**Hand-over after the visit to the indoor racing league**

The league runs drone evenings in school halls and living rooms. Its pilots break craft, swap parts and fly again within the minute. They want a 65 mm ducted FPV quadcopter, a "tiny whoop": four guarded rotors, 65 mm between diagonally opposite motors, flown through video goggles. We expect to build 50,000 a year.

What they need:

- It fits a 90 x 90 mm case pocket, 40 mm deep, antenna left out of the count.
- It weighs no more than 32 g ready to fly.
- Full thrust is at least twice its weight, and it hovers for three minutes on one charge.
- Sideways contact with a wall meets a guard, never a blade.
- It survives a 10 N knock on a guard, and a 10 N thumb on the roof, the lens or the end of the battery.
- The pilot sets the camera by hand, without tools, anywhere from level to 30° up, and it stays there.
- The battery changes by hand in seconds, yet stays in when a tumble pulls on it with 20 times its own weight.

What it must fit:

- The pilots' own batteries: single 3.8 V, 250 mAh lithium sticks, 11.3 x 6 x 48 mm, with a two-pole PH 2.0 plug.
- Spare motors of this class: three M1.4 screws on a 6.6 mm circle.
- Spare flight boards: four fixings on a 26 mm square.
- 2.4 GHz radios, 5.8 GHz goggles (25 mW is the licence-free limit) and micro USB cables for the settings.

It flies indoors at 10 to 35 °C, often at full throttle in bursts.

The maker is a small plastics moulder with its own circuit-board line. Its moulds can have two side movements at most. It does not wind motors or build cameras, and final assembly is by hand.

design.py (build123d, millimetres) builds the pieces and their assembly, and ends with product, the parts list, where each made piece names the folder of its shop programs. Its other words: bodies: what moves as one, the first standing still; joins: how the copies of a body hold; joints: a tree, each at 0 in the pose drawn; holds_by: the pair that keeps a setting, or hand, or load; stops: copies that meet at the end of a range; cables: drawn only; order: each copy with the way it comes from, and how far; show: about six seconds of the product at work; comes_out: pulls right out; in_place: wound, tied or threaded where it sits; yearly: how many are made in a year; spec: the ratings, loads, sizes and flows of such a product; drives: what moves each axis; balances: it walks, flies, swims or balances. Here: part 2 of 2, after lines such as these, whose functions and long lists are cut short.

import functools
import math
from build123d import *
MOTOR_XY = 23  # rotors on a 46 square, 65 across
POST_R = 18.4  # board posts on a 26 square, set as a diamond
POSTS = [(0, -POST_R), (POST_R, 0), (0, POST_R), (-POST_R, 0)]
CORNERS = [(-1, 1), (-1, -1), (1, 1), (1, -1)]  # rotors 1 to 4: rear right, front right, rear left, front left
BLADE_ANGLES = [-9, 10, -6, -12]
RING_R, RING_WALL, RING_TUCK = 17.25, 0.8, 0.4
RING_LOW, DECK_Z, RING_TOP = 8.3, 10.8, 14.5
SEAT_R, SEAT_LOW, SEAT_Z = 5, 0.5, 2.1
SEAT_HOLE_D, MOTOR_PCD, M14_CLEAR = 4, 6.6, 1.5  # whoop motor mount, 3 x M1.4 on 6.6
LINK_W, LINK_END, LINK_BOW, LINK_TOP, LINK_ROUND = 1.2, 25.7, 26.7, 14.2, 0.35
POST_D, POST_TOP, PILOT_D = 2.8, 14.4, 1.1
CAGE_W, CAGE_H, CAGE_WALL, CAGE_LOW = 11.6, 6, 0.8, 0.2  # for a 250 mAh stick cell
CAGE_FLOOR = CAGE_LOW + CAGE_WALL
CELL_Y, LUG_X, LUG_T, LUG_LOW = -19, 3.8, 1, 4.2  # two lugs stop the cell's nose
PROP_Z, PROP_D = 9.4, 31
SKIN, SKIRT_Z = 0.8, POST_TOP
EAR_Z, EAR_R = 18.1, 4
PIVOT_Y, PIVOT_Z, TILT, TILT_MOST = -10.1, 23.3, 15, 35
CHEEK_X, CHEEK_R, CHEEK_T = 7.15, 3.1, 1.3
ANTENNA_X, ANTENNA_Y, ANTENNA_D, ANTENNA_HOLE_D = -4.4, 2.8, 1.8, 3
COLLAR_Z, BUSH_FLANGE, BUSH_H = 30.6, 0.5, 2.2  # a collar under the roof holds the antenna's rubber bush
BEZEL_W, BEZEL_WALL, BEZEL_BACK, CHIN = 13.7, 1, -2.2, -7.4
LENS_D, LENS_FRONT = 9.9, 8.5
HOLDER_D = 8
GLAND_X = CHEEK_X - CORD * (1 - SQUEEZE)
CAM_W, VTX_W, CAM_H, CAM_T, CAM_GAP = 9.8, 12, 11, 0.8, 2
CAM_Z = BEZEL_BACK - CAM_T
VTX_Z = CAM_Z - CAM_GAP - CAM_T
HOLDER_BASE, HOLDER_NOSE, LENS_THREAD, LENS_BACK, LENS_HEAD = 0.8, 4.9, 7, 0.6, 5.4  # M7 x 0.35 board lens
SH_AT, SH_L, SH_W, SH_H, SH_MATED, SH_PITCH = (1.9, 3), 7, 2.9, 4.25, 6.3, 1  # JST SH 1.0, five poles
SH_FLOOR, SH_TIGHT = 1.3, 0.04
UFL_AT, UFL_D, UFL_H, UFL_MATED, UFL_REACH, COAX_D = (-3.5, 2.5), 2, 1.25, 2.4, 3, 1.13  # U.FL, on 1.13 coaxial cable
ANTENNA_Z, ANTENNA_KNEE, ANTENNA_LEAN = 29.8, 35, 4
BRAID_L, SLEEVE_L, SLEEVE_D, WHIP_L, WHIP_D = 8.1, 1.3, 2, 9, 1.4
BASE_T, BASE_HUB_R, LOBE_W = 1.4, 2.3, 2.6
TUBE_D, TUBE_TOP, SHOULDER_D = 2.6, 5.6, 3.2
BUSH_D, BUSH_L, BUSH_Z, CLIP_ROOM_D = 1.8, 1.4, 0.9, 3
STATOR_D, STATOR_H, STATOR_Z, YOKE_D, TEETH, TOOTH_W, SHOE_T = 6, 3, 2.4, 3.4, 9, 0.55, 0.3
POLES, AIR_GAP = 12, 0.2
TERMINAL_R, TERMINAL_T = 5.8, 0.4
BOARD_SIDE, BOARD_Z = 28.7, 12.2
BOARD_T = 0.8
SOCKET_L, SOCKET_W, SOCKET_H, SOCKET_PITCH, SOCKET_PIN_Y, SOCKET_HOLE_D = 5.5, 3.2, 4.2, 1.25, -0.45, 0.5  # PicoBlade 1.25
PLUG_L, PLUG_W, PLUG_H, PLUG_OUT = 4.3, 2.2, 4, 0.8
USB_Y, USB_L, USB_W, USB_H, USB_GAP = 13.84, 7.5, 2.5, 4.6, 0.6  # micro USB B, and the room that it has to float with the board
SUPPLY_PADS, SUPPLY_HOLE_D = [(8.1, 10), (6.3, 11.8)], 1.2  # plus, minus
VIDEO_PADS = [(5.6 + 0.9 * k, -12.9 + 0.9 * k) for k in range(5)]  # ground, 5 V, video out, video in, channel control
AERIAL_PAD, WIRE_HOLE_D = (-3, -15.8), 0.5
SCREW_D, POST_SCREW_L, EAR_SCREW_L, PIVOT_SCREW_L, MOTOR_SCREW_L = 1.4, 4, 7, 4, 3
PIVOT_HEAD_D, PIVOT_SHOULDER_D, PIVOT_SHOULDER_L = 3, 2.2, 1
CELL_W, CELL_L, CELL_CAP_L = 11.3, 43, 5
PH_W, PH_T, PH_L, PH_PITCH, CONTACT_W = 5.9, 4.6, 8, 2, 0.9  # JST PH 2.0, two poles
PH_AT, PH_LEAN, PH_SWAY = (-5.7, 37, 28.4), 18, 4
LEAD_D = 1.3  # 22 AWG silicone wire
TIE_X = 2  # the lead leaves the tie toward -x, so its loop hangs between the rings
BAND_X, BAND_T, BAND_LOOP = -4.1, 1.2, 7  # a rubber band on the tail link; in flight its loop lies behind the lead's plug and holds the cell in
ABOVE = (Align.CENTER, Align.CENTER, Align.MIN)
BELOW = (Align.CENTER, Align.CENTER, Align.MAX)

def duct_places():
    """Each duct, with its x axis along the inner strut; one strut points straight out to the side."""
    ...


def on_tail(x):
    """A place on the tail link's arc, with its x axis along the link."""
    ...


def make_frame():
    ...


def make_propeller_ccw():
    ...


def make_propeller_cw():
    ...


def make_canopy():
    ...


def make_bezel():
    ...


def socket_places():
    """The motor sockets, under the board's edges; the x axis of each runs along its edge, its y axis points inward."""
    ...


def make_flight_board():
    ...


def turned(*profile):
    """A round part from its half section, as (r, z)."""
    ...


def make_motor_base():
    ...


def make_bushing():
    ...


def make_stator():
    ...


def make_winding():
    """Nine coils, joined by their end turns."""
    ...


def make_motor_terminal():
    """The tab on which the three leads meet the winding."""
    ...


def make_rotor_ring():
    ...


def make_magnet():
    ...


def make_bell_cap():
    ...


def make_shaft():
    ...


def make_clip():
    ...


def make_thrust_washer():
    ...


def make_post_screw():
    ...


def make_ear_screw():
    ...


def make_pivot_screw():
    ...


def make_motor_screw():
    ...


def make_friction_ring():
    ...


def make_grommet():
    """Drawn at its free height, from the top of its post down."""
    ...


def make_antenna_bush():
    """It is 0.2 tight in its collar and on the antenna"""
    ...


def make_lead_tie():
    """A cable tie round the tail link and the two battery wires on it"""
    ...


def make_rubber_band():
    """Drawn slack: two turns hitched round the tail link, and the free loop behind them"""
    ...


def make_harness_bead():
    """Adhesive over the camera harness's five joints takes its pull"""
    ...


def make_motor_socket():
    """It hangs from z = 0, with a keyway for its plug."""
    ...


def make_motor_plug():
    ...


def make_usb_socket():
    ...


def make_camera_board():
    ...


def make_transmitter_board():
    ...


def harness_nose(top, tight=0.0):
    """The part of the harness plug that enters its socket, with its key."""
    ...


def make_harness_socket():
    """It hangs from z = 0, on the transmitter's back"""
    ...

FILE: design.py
def make_harness_plug():
    with BuildPart() as plug:
        add(harness_nose(-SH_FLOOR, SH_TIGHT))
        with Locations((0, 0, -SH_H)):
            Box(SH_L, SH_W - 0.1, SH_MATED - SH_H, align=BELOW)
    return plug.part


def make_antenna_plug():
    """A cap on the U.FL socket, and a ferrule that is crimped on the cable's jacket"""
    with BuildPart() as plug:
        with Locations((0, 0, -0.35)):
            Cylinder(UFL_D / 2 + 0.3, UFL_MATED - 0.35, align=BELOW)
        with Locations(Pos(0, 0, 0.8 - UFL_MATED) * Rot(0, -90, 0)):
            Box(1.5, 1.5, UFL_REACH, align=ABOVE)
        Cylinder(UFL_D / 2, UFL_H, align=BELOW, mode=Mode.SUBTRACT)
    return plug.part


def make_pin_row():
    with BuildPart() as row:
        with Locations((0, 0, CAM_Z)):
            Box(1.2, 5, CAM_GAP / 2, align=BELOW)
            with GridLocations(1, 1.27, 1, 4):
                Box(0.4, 0.4, CAM_GAP, align=BELOW)
    return row.part


def make_lens_holder():
    with BuildPart() as holder:
        with Locations((0, 0, BEZEL_BACK)):
            Box(HOLDER_D + 0.1, HOLDER_D + 0.1, HOLDER_BASE - BEZEL_BACK, align=ABOVE)
            Cylinder(HOLDER_D / 2, HOLDER_NOSE - BEZEL_BACK, align=ABOVE)
            Box(6.4, 6.4, 1.5, align=ABOVE, mode=Mode.SUBTRACT)
        with Locations((0, 0, BEZEL_BACK + 1.5)):
            Cylinder(LENS_THREAD / 2, LENS_FRONT, align=ABOVE, mode=Mode.SUBTRACT)
    return holder.part


def make_lens():
    r, glass = LENS_D / 2, 1.9
    with BuildPart() as lens:
        with BuildSketch(Plane.XZ):
            with BuildLine():
                Polyline((0, LENS_FRONT - 0.3), (0, LENS_BACK), (LENS_THREAD / 2, LENS_BACK), (LENS_THREAD / 2, LENS_HEAD), (r, LENS_HEAD), (r, LENS_FRONT - 0.3), (r - 0.3, LENS_FRONT),
                         (r - 1.1, LENS_FRONT), (glass + 0.3, LENS_FRONT - 0.5), (glass, LENS_FRONT - 0.8))
                TangentArc((0, LENS_FRONT - 0.3), (glass, LENS_FRONT - 0.8), tangent=(1, 0))
            make_face()
        revolve(axis=Axis.Z)
    return lens.part


def antenna_end():
    """Where the antenna's braid ends in its sleeve."""
    return Pos(0, 0, ANTENNA_KNEE - ANTENNA_Z) * Rot(0, -ANTENNA_LEAN, 0) * Pos(0, 0, BRAID_L)


def make_antenna_braid():
    knee, end = Vector(0, 0, ANTENNA_KNEE - ANTENNA_Z), antenna_end().position
    with BuildPart() as braid:
        with BuildLine() as path:
            FilletPolyline((0, 0, 0), knee, end, radius=6)
        with BuildSketch():
            Circle(ANTENNA_D / 2)
        sweep(path=path.line)
    return braid.part


def make_antenna_tip():
    r, s = WHIP_D / 2, SLEEVE_D / 2
    return turned((0, 0), (s, 0), (s, SLEEVE_L), (r, SLEEVE_L + 0.2), (r, SLEEVE_L + WHIP_L - 0.2), (r - 0.2, SLEEVE_L + WHIP_L), (0, SLEEVE_L + WHIP_L))


def make_battery_plug():
    with BuildPart() as plug:
        Box(PH_T - 0.5, PH_W - 0.5, PH_L / 2, align=ABOVE)
        with Locations((0, 0, PH_L / 2)):
            Box(PH_T, PH_W, PH_L / 2, align=ABOVE)
        with Locations((0, 0, PH_L)):
            Box(PH_T - 1, PH_W - 1, PH_L / 2 - 0.4, align=BELOW, mode=Mode.SUBTRACT)
            with Locations((0.4, 0)):
                Box(0.8, PH_W, 1.4, align=BELOW, mode=Mode.SUBTRACT)
        with Locations(*[(-0.5, side * PH_PITCH / 2, PH_L / 2) for side in (-1, 1)]):
            Box(0.5, 0.5, 3.4, align=ABOVE)
    return plug.part


def make_cell():
    with BuildPart() as cell:
        with BuildSketch(Plane.XZ):
            RectangleRounded(CELL_W, CAGE_H, 1.2)
        extrude(amount=-CELL_L)
        fillet(cell.faces().sort_by(Axis.Y)[0].edges(), 0.8)
    return cell.part


def cell_contacts():
    return [Pos(side * PH_PITCH / 2, CELL_L, -0.5) * Rot(-90, 0, 0) for side in (-1, 1)]


def make_cell_contact():
    """A socket contact on one of the pouch's tabs."""
    with BuildPart() as contact:
        Box(CONTACT_W, CONTACT_W, CELL_CAP_L + PH_L / 2, align=ABOVE)
        with Locations((0, 0, CELL_CAP_L + 0.5)):
            Box(0.5, 0.5, PH_L, align=ABOVE, mode=Mode.SUBTRACT)
    return contact.part


def make_cell_cap():
    """The sleeve over the pouch's tabs, which also holds the plug"""
    with BuildPart() as cap:
        for y, w, h in ((0, CELL_W, CAGE_H), (CELL_CAP_L - 2, CELL_W, CAGE_H), (CELL_CAP_L, PH_W + 2, PH_T + 0.6)):
            with BuildSketch(Plane.XZ.offset(-CELL_L - y)):
                RectangleRounded(w, h, 1.2)
        loft(ruled=True)
        with Locations(Pos(0, CELL_L) * Rot(-90, 0, 0)):
            Box(PH_W - 1.1, PH_T - 1.1, CELL_CAP_L, align=ABOVE, mode=Mode.SUBTRACT)
    return cap.part


def make_cell_plug():
    with BuildPart() as plug:
        with Locations(Pos(0, CELL_L) * Rot(-90, 0, 0)):
            Box(PH_W - 1.1, PH_T - 1.1, CELL_CAP_L + PH_L / 2 + 0.4, align=ABOVE)
            with Locations((0, 0, CELL_CAP_L)):
                Box(PH_W, PH_T, 0.8, align=ABOVE)
        with Locations(*cell_contacts()):
            Box(CONTACT_W, CONTACT_W, CELL_CAP_L + PH_L / 2, align=ABOVE, mode=Mode.SUBTRACT)
            Box(0.6, 0.6, 2 * PH_L, align=ABOVE, mode=Mode.SUBTRACT)
    return plug.part


# Where things stand
MOTORS = [place * Pos(0, 0, SEAT_Z) for place in duct_places()]
PROPS = [Pos(x * MOTOR_XY, y * MOTOR_XY, PROP_Z) * Rot(0, 0, angle) for (x, y), angle in zip(CORNERS, BLADE_ANGLES)]
MOTOR_HOLES = [Rot(0, 0, angle) * Pos(MOTOR_PCD / 2, 0) for angle in (60, 180, 300)]
BOARD = Pos(0, 0, BOARD_Z)
SOCKETS = [BOARD * place for place in socket_places()]
CAMERA = Pos(0, PIVOT_Y, PIVOT_Z) * Rot(90 - TILT, 0, 0)
HARNESS = CAMERA * Pos(*SH_AT, VTX_Z)
COAX = CAMERA * Pos(*UFL_AT, VTX_Z)
ANTENNA = Pos(ANTENNA_X, ANTENNA_Y, ANTENNA_Z)
CELL = Pos(0, CELL_Y, CAGE_FLOOR + CAGE_H / 2)
TIE = on_tail(TIE_X)
BATTERY_PLUG = Pos(*PH_AT) * Rot(-PH_LEAN, -PH_SWAY, 0)

if __name__ == "__main__":
    ccw, cw = make_propeller_ccw(), make_propeller_cw()
    base, bushing, stator, winding, terminal = make_motor_base(), make_bushing(), make_stator(), make_winding(), make_motor_terminal()
    ring, magnet, cap, shaft, clip, washer = make_rotor_ring(), make_magnet(), make_bell_cap(), make_shaft(), make_clip(), make_thrust_washer()
    motor_screw, post_screw, ear_screw, pivot_screw = make_motor_screw(), make_post_screw(), make_ear_screw(), make_pivot_screw()
    grommet, socket, plug, pin_row = make_grommet(), make_motor_socket(), make_motor_plug(), make_pin_row()
    assembly = Compound(children=[
        make_frame(),  # Frame-1
        *[at * base for at in MOTORS],  # Motor base
        *[at * Pos(0, 0, z) * bushing for at in MOTORS for z in (BUSH_Z, TUBE_TOP - BUSH_L)],  # Bushing
        *[at * stator for at in MOTORS],  # Stator
        *[at * winding for at in MOTORS],  # Winding
        *[at * terminal for at in MOTORS],  # Motor terminal
        *[at * ring for at in MOTORS],  # Rotor ring
        *[at * Rot(0, 0, 360 * k / POLES) * magnet for at in MOTORS for k in range(POLES)],  # Magnet
        *[at * Rot(0, 0, 30) * cap for at in MOTORS],  # Bell cap
        *[at * shaft for at in MOTORS],  # Shaft
        *[at * clip for at in MOTORS],  # Clip
        *[at * washer for at in MOTORS],  # Thrust washer
        *[at * hole * Pos(0, 0, SEAT_LOW - SEAT_Z) * Rot(180, 0, 0) * motor_screw for at in MOTORS for hole in MOTOR_HOLES],  # Motor screw
        PROPS[0] * cw,  # Propeller CW-1
        PROPS[1] * ccw,  # Propeller CCW-1
        PROPS[2] * ccw,  # Propeller CCW-2
        PROPS[3] * cw,  # Propeller CW-2
        BOARD * make_flight_board(),  # Flight board-1
        *[at * socket for at in SOCKETS],  # Motor socket
        *[at * plug for at in SOCKETS],  # Motor plug
        BOARD * Pos(0, USB_Y) * make_usb_socket(),  # USB socket-1
        *[Pos(x, y, POST_TOP) * grommet for x, y in POSTS],  # Grommet
        make_canopy(),  # Canopy-1
        Pos(0, -POST_R, POST_TOP) * post_screw,  # Post screw-1
        Pos(0, POST_R, SKIRT_Z + SKIN) * post_screw,  # Post screw-2
        *[Pos(side * POST_R, 0, EAR_Z) * ear_screw for side in (-1, 1)],  # Ear screw
        CAMERA * make_bezel(),  # Bezel-1
        *[CAMERA * Rot(0, side * 90, 0) * Pos(0, 0, CHEEK_X + CHEEK_T) * pivot_screw for side in (-1, 1)],  # Pivot screw
        *[CAMERA * Rot(0, side * 90, 0) * Pos(0, 0, (GLAND_X + CHEEK_X) / 2) * make_friction_ring() for side in (-1, 1)],  # Friction ring
        CAMERA * make_lens(),  # Lens-1
        CAMERA * make_lens_holder(),  # Lens holder-1
        CAMERA * make_camera_board(),  # Camera board-1
        *[CAMERA * Pos(side * (CAM_W / 2 - 1), 0) * pin_row for side in (-1, 1)],  # Pin row
        CAMERA * make_transmitter_board(),  # Transmitter board-1
        HARNESS * make_harness_socket(),  # Harness socket-1
        HARNESS * make_harness_plug(),  # Harness plug-1
        COAX * make_antenna_plug(),  # Antenna plug-1
        ANTENNA * make_antenna_braid(),  # Antenna braid-1
        ANTENNA * antenna_end() * make_antenna_tip(),  # Antenna tip-1
        Pos(ANTENNA_X, ANTENNA_Y, COLLAR_Z) * make_antenna_bush(),  # Antenna bush-1
        BOARD * Pos(0, 0, BOARD_T) * make_harness_bead(),  # Harness bead-1
        BATTERY_PLUG * make_battery_plug(),  # Battery plug-1
        TIE * Pos(0, 0, DECK_Z) * make_lead_tie(),  # Lead tie-1
        on_tail(BAND_X) * Pos(0, 0, DECK_Z) * make_rubber_band(),  # Rubber band-1
        CELL * make_cell(),  # Cell-1
        CELL * make_cell_cap(),  # Cell cap-1
        CELL * make_cell_plug(),  # Cell plug-1
        *[CELL * at * make_cell_contact() for at in cell_contacts()],  # Cell contact
    ])


def spot(place, *point):
    return [round(v, 2) for v in (place * Pos(*point)).position]


def way(place, *direction):
    return [round(v, 3) for v in (place * Pos(*direction)).position - place.position]


def copies(name, count, first=1):
    return [f"{name}-{k}" for k in range(first, first + count)]


def motor_fixed(n):
    return [f"{name}-{n}" for name in ("Motor base", "Stator", "Winding", "Motor terminal")] + copies("Bushing", 2, 2 * n - 1)


def motor_turning(n):
    return [f"{name}-{n}" for name in ("Rotor ring", "Bell cap", "Shaft", "Clip", "Thrust washer")] + copies("Magnet", POLES, POLES * (n - 1) + 1)


def motor_leads(n):
    """Three phase wires: from the terminal tab, beside the inner strut and under the ring, up into the plug."""
    motor, socket, hand = MOTORS[n - 1], SOCKETS[n - 1], -CORNERS[n - 1][0] * CORNERS[n - 1][1]
    z = BASE_T + TERMINAL_T / 2
    return [{"d": 0.6, "finish": "black rubber", "through": [
        ["frame", spot(motor, TERMINAL_R, k * 0.7, z), way(motor, 1, hand * 0.2, 0.45)],
        ["frame", spot(motor, 8.4, hand * 1.5 + k * 0.7, z + 1.5), way(motor, 1, hand * 0.6, 0.3)],
        ["frame", spot(motor, 12.5, hand * 2.5 + k * 0.7, z + 1), way(motor, 1, 0, -0.3)],
        ["frame", spot(motor, 17, hand * 1.5 + k * 0.8, z), way(motor, 1, -hand * 0.4, 0.25)],
        ["frame", spot(socket, -k * SOCKET_PITCH, SOCKET_PIN_Y, -SOCKET_H - PLUG_OUT), [0, 0, 1]]]} for k in (-1, 0, 1)]


def battery_lead(k, finish):
    """Straight up from its own pad, out through the canopy's notch with plus over minus, through the tie on the tail link, and in a loop that is long enough to come round behind the cell's plug and be pushed onto it."""
    x, y = SUPPLY_PADS[k]
    over, tied = 1 - k, LINK_TOP + LEAD_D * (1.52 - k)
    return {"d": LEAD_D, "finish": finish, "through": [
        ["frame", [x, y, BOARD_Z + BOARD_T], UP],
        ["frame", [4.9 + 0.4 * over, 15.8 - 0.6 * over, 17.2 + 1.5 * over], [-0.3 - 0.1 * over, 1, 0]],
        ["frame", [5.8, 21.4, 16.2 + 1.4 * over], [-0.1, 1, -0.35]],
        ["frame", spot(TIE, 0, 0, tied), way(TIE, -1, 0, 0)],
        ["frame", [-2.4, 29.3, 13.9 + 1.6 * over], [-0.1, 1, -0.5]],
        ["frame", [-3, 35.6, 10.6 + 1.6 * over], [-0.05, 1, 0]],
        ["frame", [-3.3, 41.2 - 1.5 * over, 16.4], [0, 0, 1]],
        ["frame", [-4.3, 38.4 - 1.7 * over, 23.2], [-0.25, -0.35, 1]],
        ["frame", spot(BATTERY_PLUG, 0, PH_PITCH * (k - 0.5), 0), way(BATTERY_PLUG, 0, 0, 1)]]}


def camera_lead(k, finish):
    """From its pad, aft under the camera, and up in a slack loop to its pole of the harness plug."""
    x, y = VIDEO_PADS[k]
    pole, z = (k - 2) * SH_PITCH, BOARD_Z + BOARD_T
    return {"d": 0.6, "finish": finish, "through": [
        ["frame", [x, y, z], [0, 0.2, 1]],
        ["frame", [x, y + 2.6, z + 1.8], [0, 1, 0]],
        ["frame", [x, 4, z + 1.6], [-0.1, 1, 0]],
        ["frame", [x - 2.6, 8.6, z + 4], [-0.8, 0, 1]],
        ["camera", spot(HARNESS, pole, 0, -SH_MATED), way(CAMERA, 0, 0, 1)]]}


def antenna_lead():
    """From its plug, in a hanging loop that takes up the camera's tilt, to the antenna's foot."""
    return {"d": COAX_D, "finish": "#b99a7c plastic", "through": [
        ["camera", spot(COAX, -UFL_REACH, 0, 0.8 - UFL_MATED), [-1, 0, 0]],
        ["frame", [-10.4, 1.9, 18.1], [0.45, 1, -0.9]],
        ["frame", [-4.5, 5.1, 20.8], [0.4, -0.6, 1]],
        ["frame", spot(ANTENNA, 0, 0, 0), UP]]}


def receiver_aerial():
    """A quarter wave of wire: from its pad, and up the inside of the canopy, away from the board."""
    z = BOARD_Z + BOARD_T
    return {"d": 1, "finish": "black rubber", "through": [
        ["frame", [*AERIAL_PAD, z], [-0.7, 0.4, 0.7]],
        ["frame", [-7.4, -11.8, z + 0.9], [-0.6, 1, 0]],
        ["frame", [-10.2, -5.3, 20.5], [0, 0.1, 1]],
        ["frame", [-5.5, 0, 31], [1, 1, 0.5]]]}


MOTOR = "brushless outrunner motor 0603, 17000 rpm/V, 3.8 V 2.5 A"
CAMERA_UNIT = "FPV camera 700 lines with 5.8 GHz 25 mW transmitter, SmartAudio channel control, 5 V 0.3 A"
AERIAL = "5.8 GHz sleeve dipole on 1.13 coaxial cable"
LIPO = "lithium polymer cell 3.8 V 250 mAh 40C, 80C in bursts, with PH 2.0 plug"
KT = 60 / (2 * math.pi * 17000)  # N m an ampere
ROTORS = range(1, 5)
PROPELLERS = ["Propeller CW-1", "Propeller CCW-1", "Propeller CCW-2", "Propeller CW-2"]
CAMERA_PARTS = ["Lens holder-1", "Camera board-1", "Pin row-1", "Pin row-2", "Transmitter board-1", "Harness socket-1"]
CELL_PARTS = ["Cell-1", "Cell cap-1", "Cell plug-1", "Cell contact-1", "Cell contact-2"]
UP, DOWN = [0, 0, 1], [0, 0, -1]


def shank(length, pitch, shoulder=0):
    return [{"male": True, "d": SCREW_D, "pitch": pitch, "from": [0, 0, -shoulder], "to": [0, 0, -length]}]


def spin(turns):
    return {f"rotor {n}": 360 * turns * x * y for n, (x, y) in zip(ROTORS, CORNERS)}


product = {
    "name": "UR65 ducted FPV quadcopter",
    "yearly": 50000,
    "pieces": {
        "Frame": {"folder": "frame", "material": "PP", "finish": "#d5d1ca plastic"},
        "Propeller CCW": {"folder": "propeller_ccw", "material": "PA6", "finish": "#f2f1f6 plastic"},
        "Propeller CW": {"folder": "propeller_cw", "material": "PA6", "finish": "#f2f1f6 plastic"},
        "Canopy": {"folder": "canopy", "material": "PP", "finish": "white plastic"},
        "Bezel": {"folder": "bezel", "material": "ABS", "finish": "white plastic"},
        "Flight board": {"folder": "flight_board", "material": "FR4", "finish": "#7d1a1e plastic"},
        "Motor base": {"bought": MOTOR, "material": "aluminium 6061-T6", "finish": "#9c2a22 paint",
                       "threads": [{"male": False, "d": SCREW_D, "pitch": 0.3, "from": spot(hole, 0, 0, 0), "to": spot(hole, 0, 0, BASE_T)} for hole in MOTOR_HOLES]},
        "Bushing": {"bought": MOTOR, "material": "phosphor bronze", "finish": "bronze"},
        "Stator": {"bought": MOTOR, "material": "electrical steel M270-35A", "finish": "steel"},
        "Winding": {"bought": MOTOR, "material": "copper", "finish": "copper", "grams": 0.2},
        "Motor terminal": {"bought": MOTOR, "material": "FR4", "finish": "black plastic"},
        "Rotor ring": {"bought": MOTOR, "material": "steel DC01", "finish": "blackened steel"},
        "Magnet": {"bought": MOTOR, "material": "neodymium", "finish": "nickel", "grams": 0.03},
        "Bell cap": {"bought": MOTOR, "material": "aluminium 6061-T6", "finish": "#9c2a22 paint"},
        "Shaft": {"bought": MOTOR, "material": "hardened shaft steel", "finish": "steel"},
        "Clip": {"bought": MOTOR, "material": "spring steel", "finish": "blackened steel"},
        "Thrust washer": {"bought": MOTOR, "material": "brass C260", "finish": "brass"},
        "Motor screw": {"bought": "cross-head screw M1.4 x 3 with thread-lock patch", "material": "steel", "finish": "blackened steel", "threads": shank(MOTOR_SCREW_L, 0.3)},
        "Post screw": {"bought": "self-tapping washer-head screw 1.4 x 4", "material": "steel", "finish": "blackened steel", "threads": shank(POST_SCREW_L, -0.45)},
        "Ear screw": {"bought": "self-tapping washer-head screw 1.4 x 7", "material": "steel", "finish": "blackened steel", "threads": shank(EAR_SCREW_L, -0.45)},
        "Pivot screw": {"bought": "self-tapping shoulder screw 1.4 x 4, shoulder 2.2 x 1", "material": "steel", "finish": "steel", "threads": shank(PIVOT_SCREW_L, -0.45, PIVOT_SHOULDER_L)},
        "Friction ring": {"bought": "ORING 3x1.5", "material": "rubber NBR", "finish": "black rubber"},
        "Antenna bush": {"bought": "flanged silicone cable bush 1.6 x 3.2", "material": "silicone", "finish": "#dcdad4 rubber"},
        "Lead tie": {"bought": "cable tie 1.8 wide, cut short", "material": "PA6", "finish": "black plastic"},
        "Rubber band": {"bought": "rubber band 1.2 x 1.2, 40 mm round", "material": "rubber", "finish": "black rubber"},
        "Harness bead": {"bought": "bead of elastic electronics adhesive", "material": "rubber", "finish": "black rubber"},
        "Grommet": {"bought": "damping grommet for a 3.6 notch in 0.8 board", "material": "rubber", "finish": "black rubber"},
        "Motor socket": {"bought": "PicoBlade 1.25 header, 3 poles, upright", "material": "PA6", "finish": "#eadfc8 plastic"},
        "Motor plug": {"bought": "PicoBlade 1.25 plug, 3 poles", "material": "PA6", "finish": "white plastic"},
        "USB socket": {"bought": "micro USB B socket, upright", "material": "stainless steel 304", "finish": "steel", "grams": 0.2},
        "Lens": {"bought": "board lens M7, 120 deg", "material": "PC", "finish": "black plastic", "grams": 0.7,
                 "threads": [{"male": True, "d": LENS_THREAD, "pitch": 0.35, "from": [0, 0, LENS_HEAD], "to": [0, 0, LENS_BACK]}]},
        "Lens holder": {"bought": CAMERA_UNIT, "material": "ABS", "finish": "black plastic",
                        "threads": [{"male": False, "d": LENS_THREAD, "pitch": 0.35, "from": [0, 0, HOLDER_NOSE], "to": [0, 0, BEZEL_BACK + 1.5]}]},
        "Camera board": {"bought": CAMERA_UNIT, "material": "FR4", "finish": "#1d1f1d plastic", "grams": 0.6},
        "Pin row": {"bought": CAMERA_UNIT, "material": "brass C260", "finish": "brass", "grams": 0.05},
        "Transmitter board": {"bought": CAMERA_UNIT, "material": "FR4", "finish": "#1d1f1d plastic", "grams": 0.7},
        "Harness socket": {"bought": CAMERA_UNIT, "material": "PA6", "finish": "#eadfc8 plastic"},
        "Harness plug": {"bought": "JST SH 1.0 plug, 5 poles", "material": "PA6", "finish": "white plastic"},
        "Antenna plug": {"bought": "U.FL plug with crimp sleeve", "material": "phosphor bronze", "finish": "brass", "grams": 0.05},
        "Antenna braid": {"bought": AERIAL, "material": "copper", "finish": "#b99a7c paint", "grams": 0.12},
        "Antenna tip": {"bought": AERIAL, "material": "PTFE", "finish": "#ece8dc plastic"},
        "Battery plug": {"bought": "JST PH 2.0 battery plug, 2 poles", "material": "PA6", "finish": "white plastic"},
        "Cell": {"bought": LIPO, "material": "aluminium", "finish": "#3a3733 plastic", "grams": 6.1},
        "Cell cap": {"bought": LIPO, "material": "ABS", "finish": "black plastic", "grams": 0.3},
        "Cell plug": {"bought": LIPO, "material": "PA6", "finish": "white plastic"},
        "Cell contact": {"bought": LIPO, "material": "phosphor bronze", "finish": "nickel"},
    },
    "bodies": {
        "frame": ["Frame-1"],
        **{f"rotor {n}": motor_turning(n) + [PROPELLERS[n - 1]] for n in ROTORS},
        "camera": ["Bezel-1", "Lens-1", "Pivot screw-1", "Pivot screw-2", "Friction ring-1", "Friction ring-2", "Harness plug-1", "Antenna plug-1"] + CAMERA_PARTS,
        "cell": CELL_PARTS,
    },
    "joins": [
        *[[PROPELLERS[n - 1], f"Shaft-{n}", "press"] for n in ROTORS],
        *[[f"Motor socket-{n}", "Flight board-1", "solder"] for n in ROTORS],
        *[[f"Motor plug-{n}", f"Motor socket-{n}", "press"] for n in ROTORS],  # held by its contacts and friction lock, and unplugged by hand
        ["Harness plug-1", "Harness socket-1", "press"],
        ["Antenna plug-1", "Transmitter board-1", "press"],
        ["USB socket-1", "Flight board-1", "solder"],
        ["Lens holder-1", "Bezel-1", "glue"],
        ["Lens-1", "Lens holder-1", "glue"],  # a drop locks the thread after focusing
        ["Antenna bush-1", "Canopy-1", "press"],
        ["Antenna braid-1", "Antenna bush-1", "press"],
        ["Harness bead-1", "Flight board-1", "glue"],
        ["Lead tie-1", "Frame-1", "tie"],
        ["Rubber band-1", "Frame-1", "tie"],
        # Cap and plug come fixed to the cell, by tape and by the pouch's welded tabs
        ["Cell cap-1", "Cell-1", "glue"],
        ["Cell plug-1", "Cell cap-1", "glue"],
    ],
    "joints": [
        *[{"name": f"rotor {n}", "type": "hinge", "on": "frame", "moves": f"rotor {n}", "at": spot(MOTORS[n - 1], 0, 0, STATOR_Z + STATOR_H / 2), "axis": UP} for n in ROTORS],
        {"name": "camera tilt", "type": "hinge", "on": "frame", "moves": "camera", "at": [0, PIVOT_Y, PIVOT_Z], "axis": [-1, 0, 0], "range": [-TILT, TILT_MOST - TILT], "holds_by": ["Friction ring-1", "Canopy-1"]},  # both rings hold, each pressed with 20 N at a radius of 2.4: 40 N mm or more together
        # The cell is pushed in under the roof strips until its nose meets the lugs. The leaf presses it against them, and holds it with 2 N, 30 times its weight, over 17 mm of slip. In flight the rubber band, drawn slack here, adds 1 N from behind the lead's plug. It is pulled out to be charged, which frees the USB socket.
        {"name": "cell change", "type": "slide", "on": "frame", "moves": "cell", "at": spot(CELL, 0, 0, 0), "axis": [0, 1, 0], "range": [0, CELL_L], "comes_out": True, "holds_by": ["Cell-1", "Frame-1"]},
    ],
    "stops": [{"joint": "camera tilt", "at": -TILT, "between": ["Bezel-1", "Canopy-1"]}, {"joint": "camera tilt", "at": TILT_MOST - TILT, "between": ["Lens-1", "Canopy-1"]}],
    # Rated and peak are the motor's torque at 2 and 2.5 A; the speed is what 3.8 V gives at 2 A. The propeller takes the peak at some 40,000 rpm and lifts some 20 g; hovering needs 7.
    "drives": [{"joint": f"rotor {n}", "by": [f"Stator-{n}", f"Rotor ring-{n}"], "rated": round(2 * KT, 4), "peak": round(2.5 * KT, 4), "speed": 50000 * 6} for n in ROTORS],
    "balances": True,
    # Supply: the cell gives 3.5 to 4.35 V, up to 10 A and 20 A in bursts, through the PH 2.0 plug, the 22 AWG lead and a 15 A fuse on the board. Hovering takes some 4 A, and a burst of full throttle 11 A.
    # The cell has no cut-off of its own, which would drop the craft. USB feeds only the 5 V rail, through a diode, and never charges the cell.
    # A load switch feeds the motor controllers' chips and the 5 V converter. The processor lands the craft at about 3.5 V and, once it is down, opens the switch at 3.2 V.
    # Cell rail: four controllers on the flight board, each a chip that drives three transistor pairs push-pull from this rail, reach their motors (2.5 A peak) by a 3-pole plug and three wires. There are no brakes or encoders.
    # 5 V, 0.5 A from the step-up converter: the regulator, four lamps, buzzer pads, and camera and transmitter (0.3 A, behind a 0.5 A resettable fuse) by the five-wire harness and its plug, which also carry video in, video out and channel control.
    # 3.3 V, 0.2 A from the regulator: processor, gyroscope, overlay chip, receiver and current sensor. The receiver has a 31 mm wire, the transmitter a coaxial whip on a U.FL plug.
    "cables": [
        *[wire for n in ROTORS for wire in motor_leads(n)],
        battery_lead(0, "#c0392b rubber"),
        battery_lead(1, "black rubber"),
        *[camera_lead(k, finish) for k, finish in enumerate(["black rubber", "#c0392b rubber", "#1fa27a rubber", "#e3c21f rubber", "#2f6fd0 rubber"])],
        antenna_lead(),
        receiver_aerial(),
    ],
    "order": [
        {"put": ["Frame-1"]},
        *[{"put": motor_fixed(n) + motor_turning(n), "from": UP, "travel": 16} for n in ROTORS],
        {"put": copies("Motor screw", 12), "from": DOWN, "travel": 6},
        {"group": "board", "steps": [
            {"put": ["Flight board-1"]},
            {"put": copies("Motor socket", 4) + ["USB socket-1"], "from": DOWN, "travel": 5},
            {"put": ["Harness bead-1"], "in_place": "poured"},
            *[{"put": [f"Grommet-{n}"], "from": [x / POST_R, y / POST_R, 0], "travel": 6} for n, (x, y) in enumerate(POSTS, 1)],
        ]},
        {"put": ["@board"], "from": UP, "travel": 15},
        {"put": ["Battery plug-1"], "from": UP, "travel": 5},  # it comes with the board, on its lead
        {"put": ["Lead tie-1"], "in_place": "tied"},
        {"put": ["Rubber band-1"], "in_place": "tied"},
        {"put": ["Post screw-1"], "from": UP, "travel": 8},
        {"put": copies("Motor plug", 4), "from": DOWN, "travel": 12},  # each hangs on its motor's wires
        {"group": "camera", "steps": [
            {"put": ["Bezel-1"]},
            {"put": CAMERA_PARTS, "from": way(CAMERA, 0, 0, -1), "travel": 10},
            {"put": ["Lens-1"], "from": way(CAMERA, 0, 0, 1), "travel": 10},
            {"put": ["Friction ring-1"], "from": [-1, 0, 0], "travel": 3},
            {"put": ["Friction ring-2"], "from": [1, 0, 0], "travel": 3},
        ]},
        {"group": "canopy", "steps": [
            {"put": ["Canopy-1"]},
            {"put": ["Antenna bush-1"], "from": DOWN, "travel": 20},
            {"put": ["Antenna braid-1", "Antenna tip-1"], "from": way(antenna_end(), 0, 0, -1), "travel": 42},  # its cable and plug hang from it
            {"put": ["@camera"], "from": DOWN, "travel": 22},
            {"put": ["Pivot screw-1"], "from": [-1, 0, 0], "travel": 16},
            {"put": ["Pivot screw-2"], "from": [1, 0, 0], "travel": 16},
            # Both plugs go in through the canopy's open underside, while it stands tipped up on its left side, within the harness's reach
            {"put": ["Antenna plug-1"], "path": [way(CAMERA, 0, 0, -1.5), [0, 0, -20]]},
            {"put": ["Harness plug-1"], "path": [way(CAMERA, 0, 0, -3.5), [0, 0, -20]]},
        ]},
        {"put": ["@canopy"], "from": UP, "travel": 15},
        {"put": ["Ear screw-1", "Ear screw-2", "Post screw-2"], "from": UP, "travel": 24},
        {"put": PROPELLERS, "from": UP, "travel": 10},
        {"put": CELL_PARTS, "from": [0, 1, 0], "travel": 62},
    ],
    "show": [
        {"move": {"camera tilt": -TILT}, "seconds": 0.7},
        {"move": {"camera tilt": TILT_MOST - TILT}, "seconds": 1},
        {"move": {**spin(1), "camera tilt": 0}, "seconds": 1.3},
        {"move": spin(8), "seconds": 3, "steady": True},
    ],
    "spec": {"size": [81, 81, None], "grams": 27.5, "volts": 3.8, "loads": [
        *[{"on": name, "newtons": 0.25, "way": UP} for name in PROPELLERS],
        {"joint": "camera tilt", "newtons": 10},
        {"on": "Canopy-1", "newtons": 10, "way": DOWN, "at": [0, 0, 34.8]},
        {"on": "Cell plug-1", "newtons": 10, "way": [0, -1, 0]},
        {"on": "Frame-1", "newtons": 10, "way": [0, 1, 0], "at": [MOTOR_XY, -MOTOR_XY - RING_R, DECK_Z]},
    ]},
}
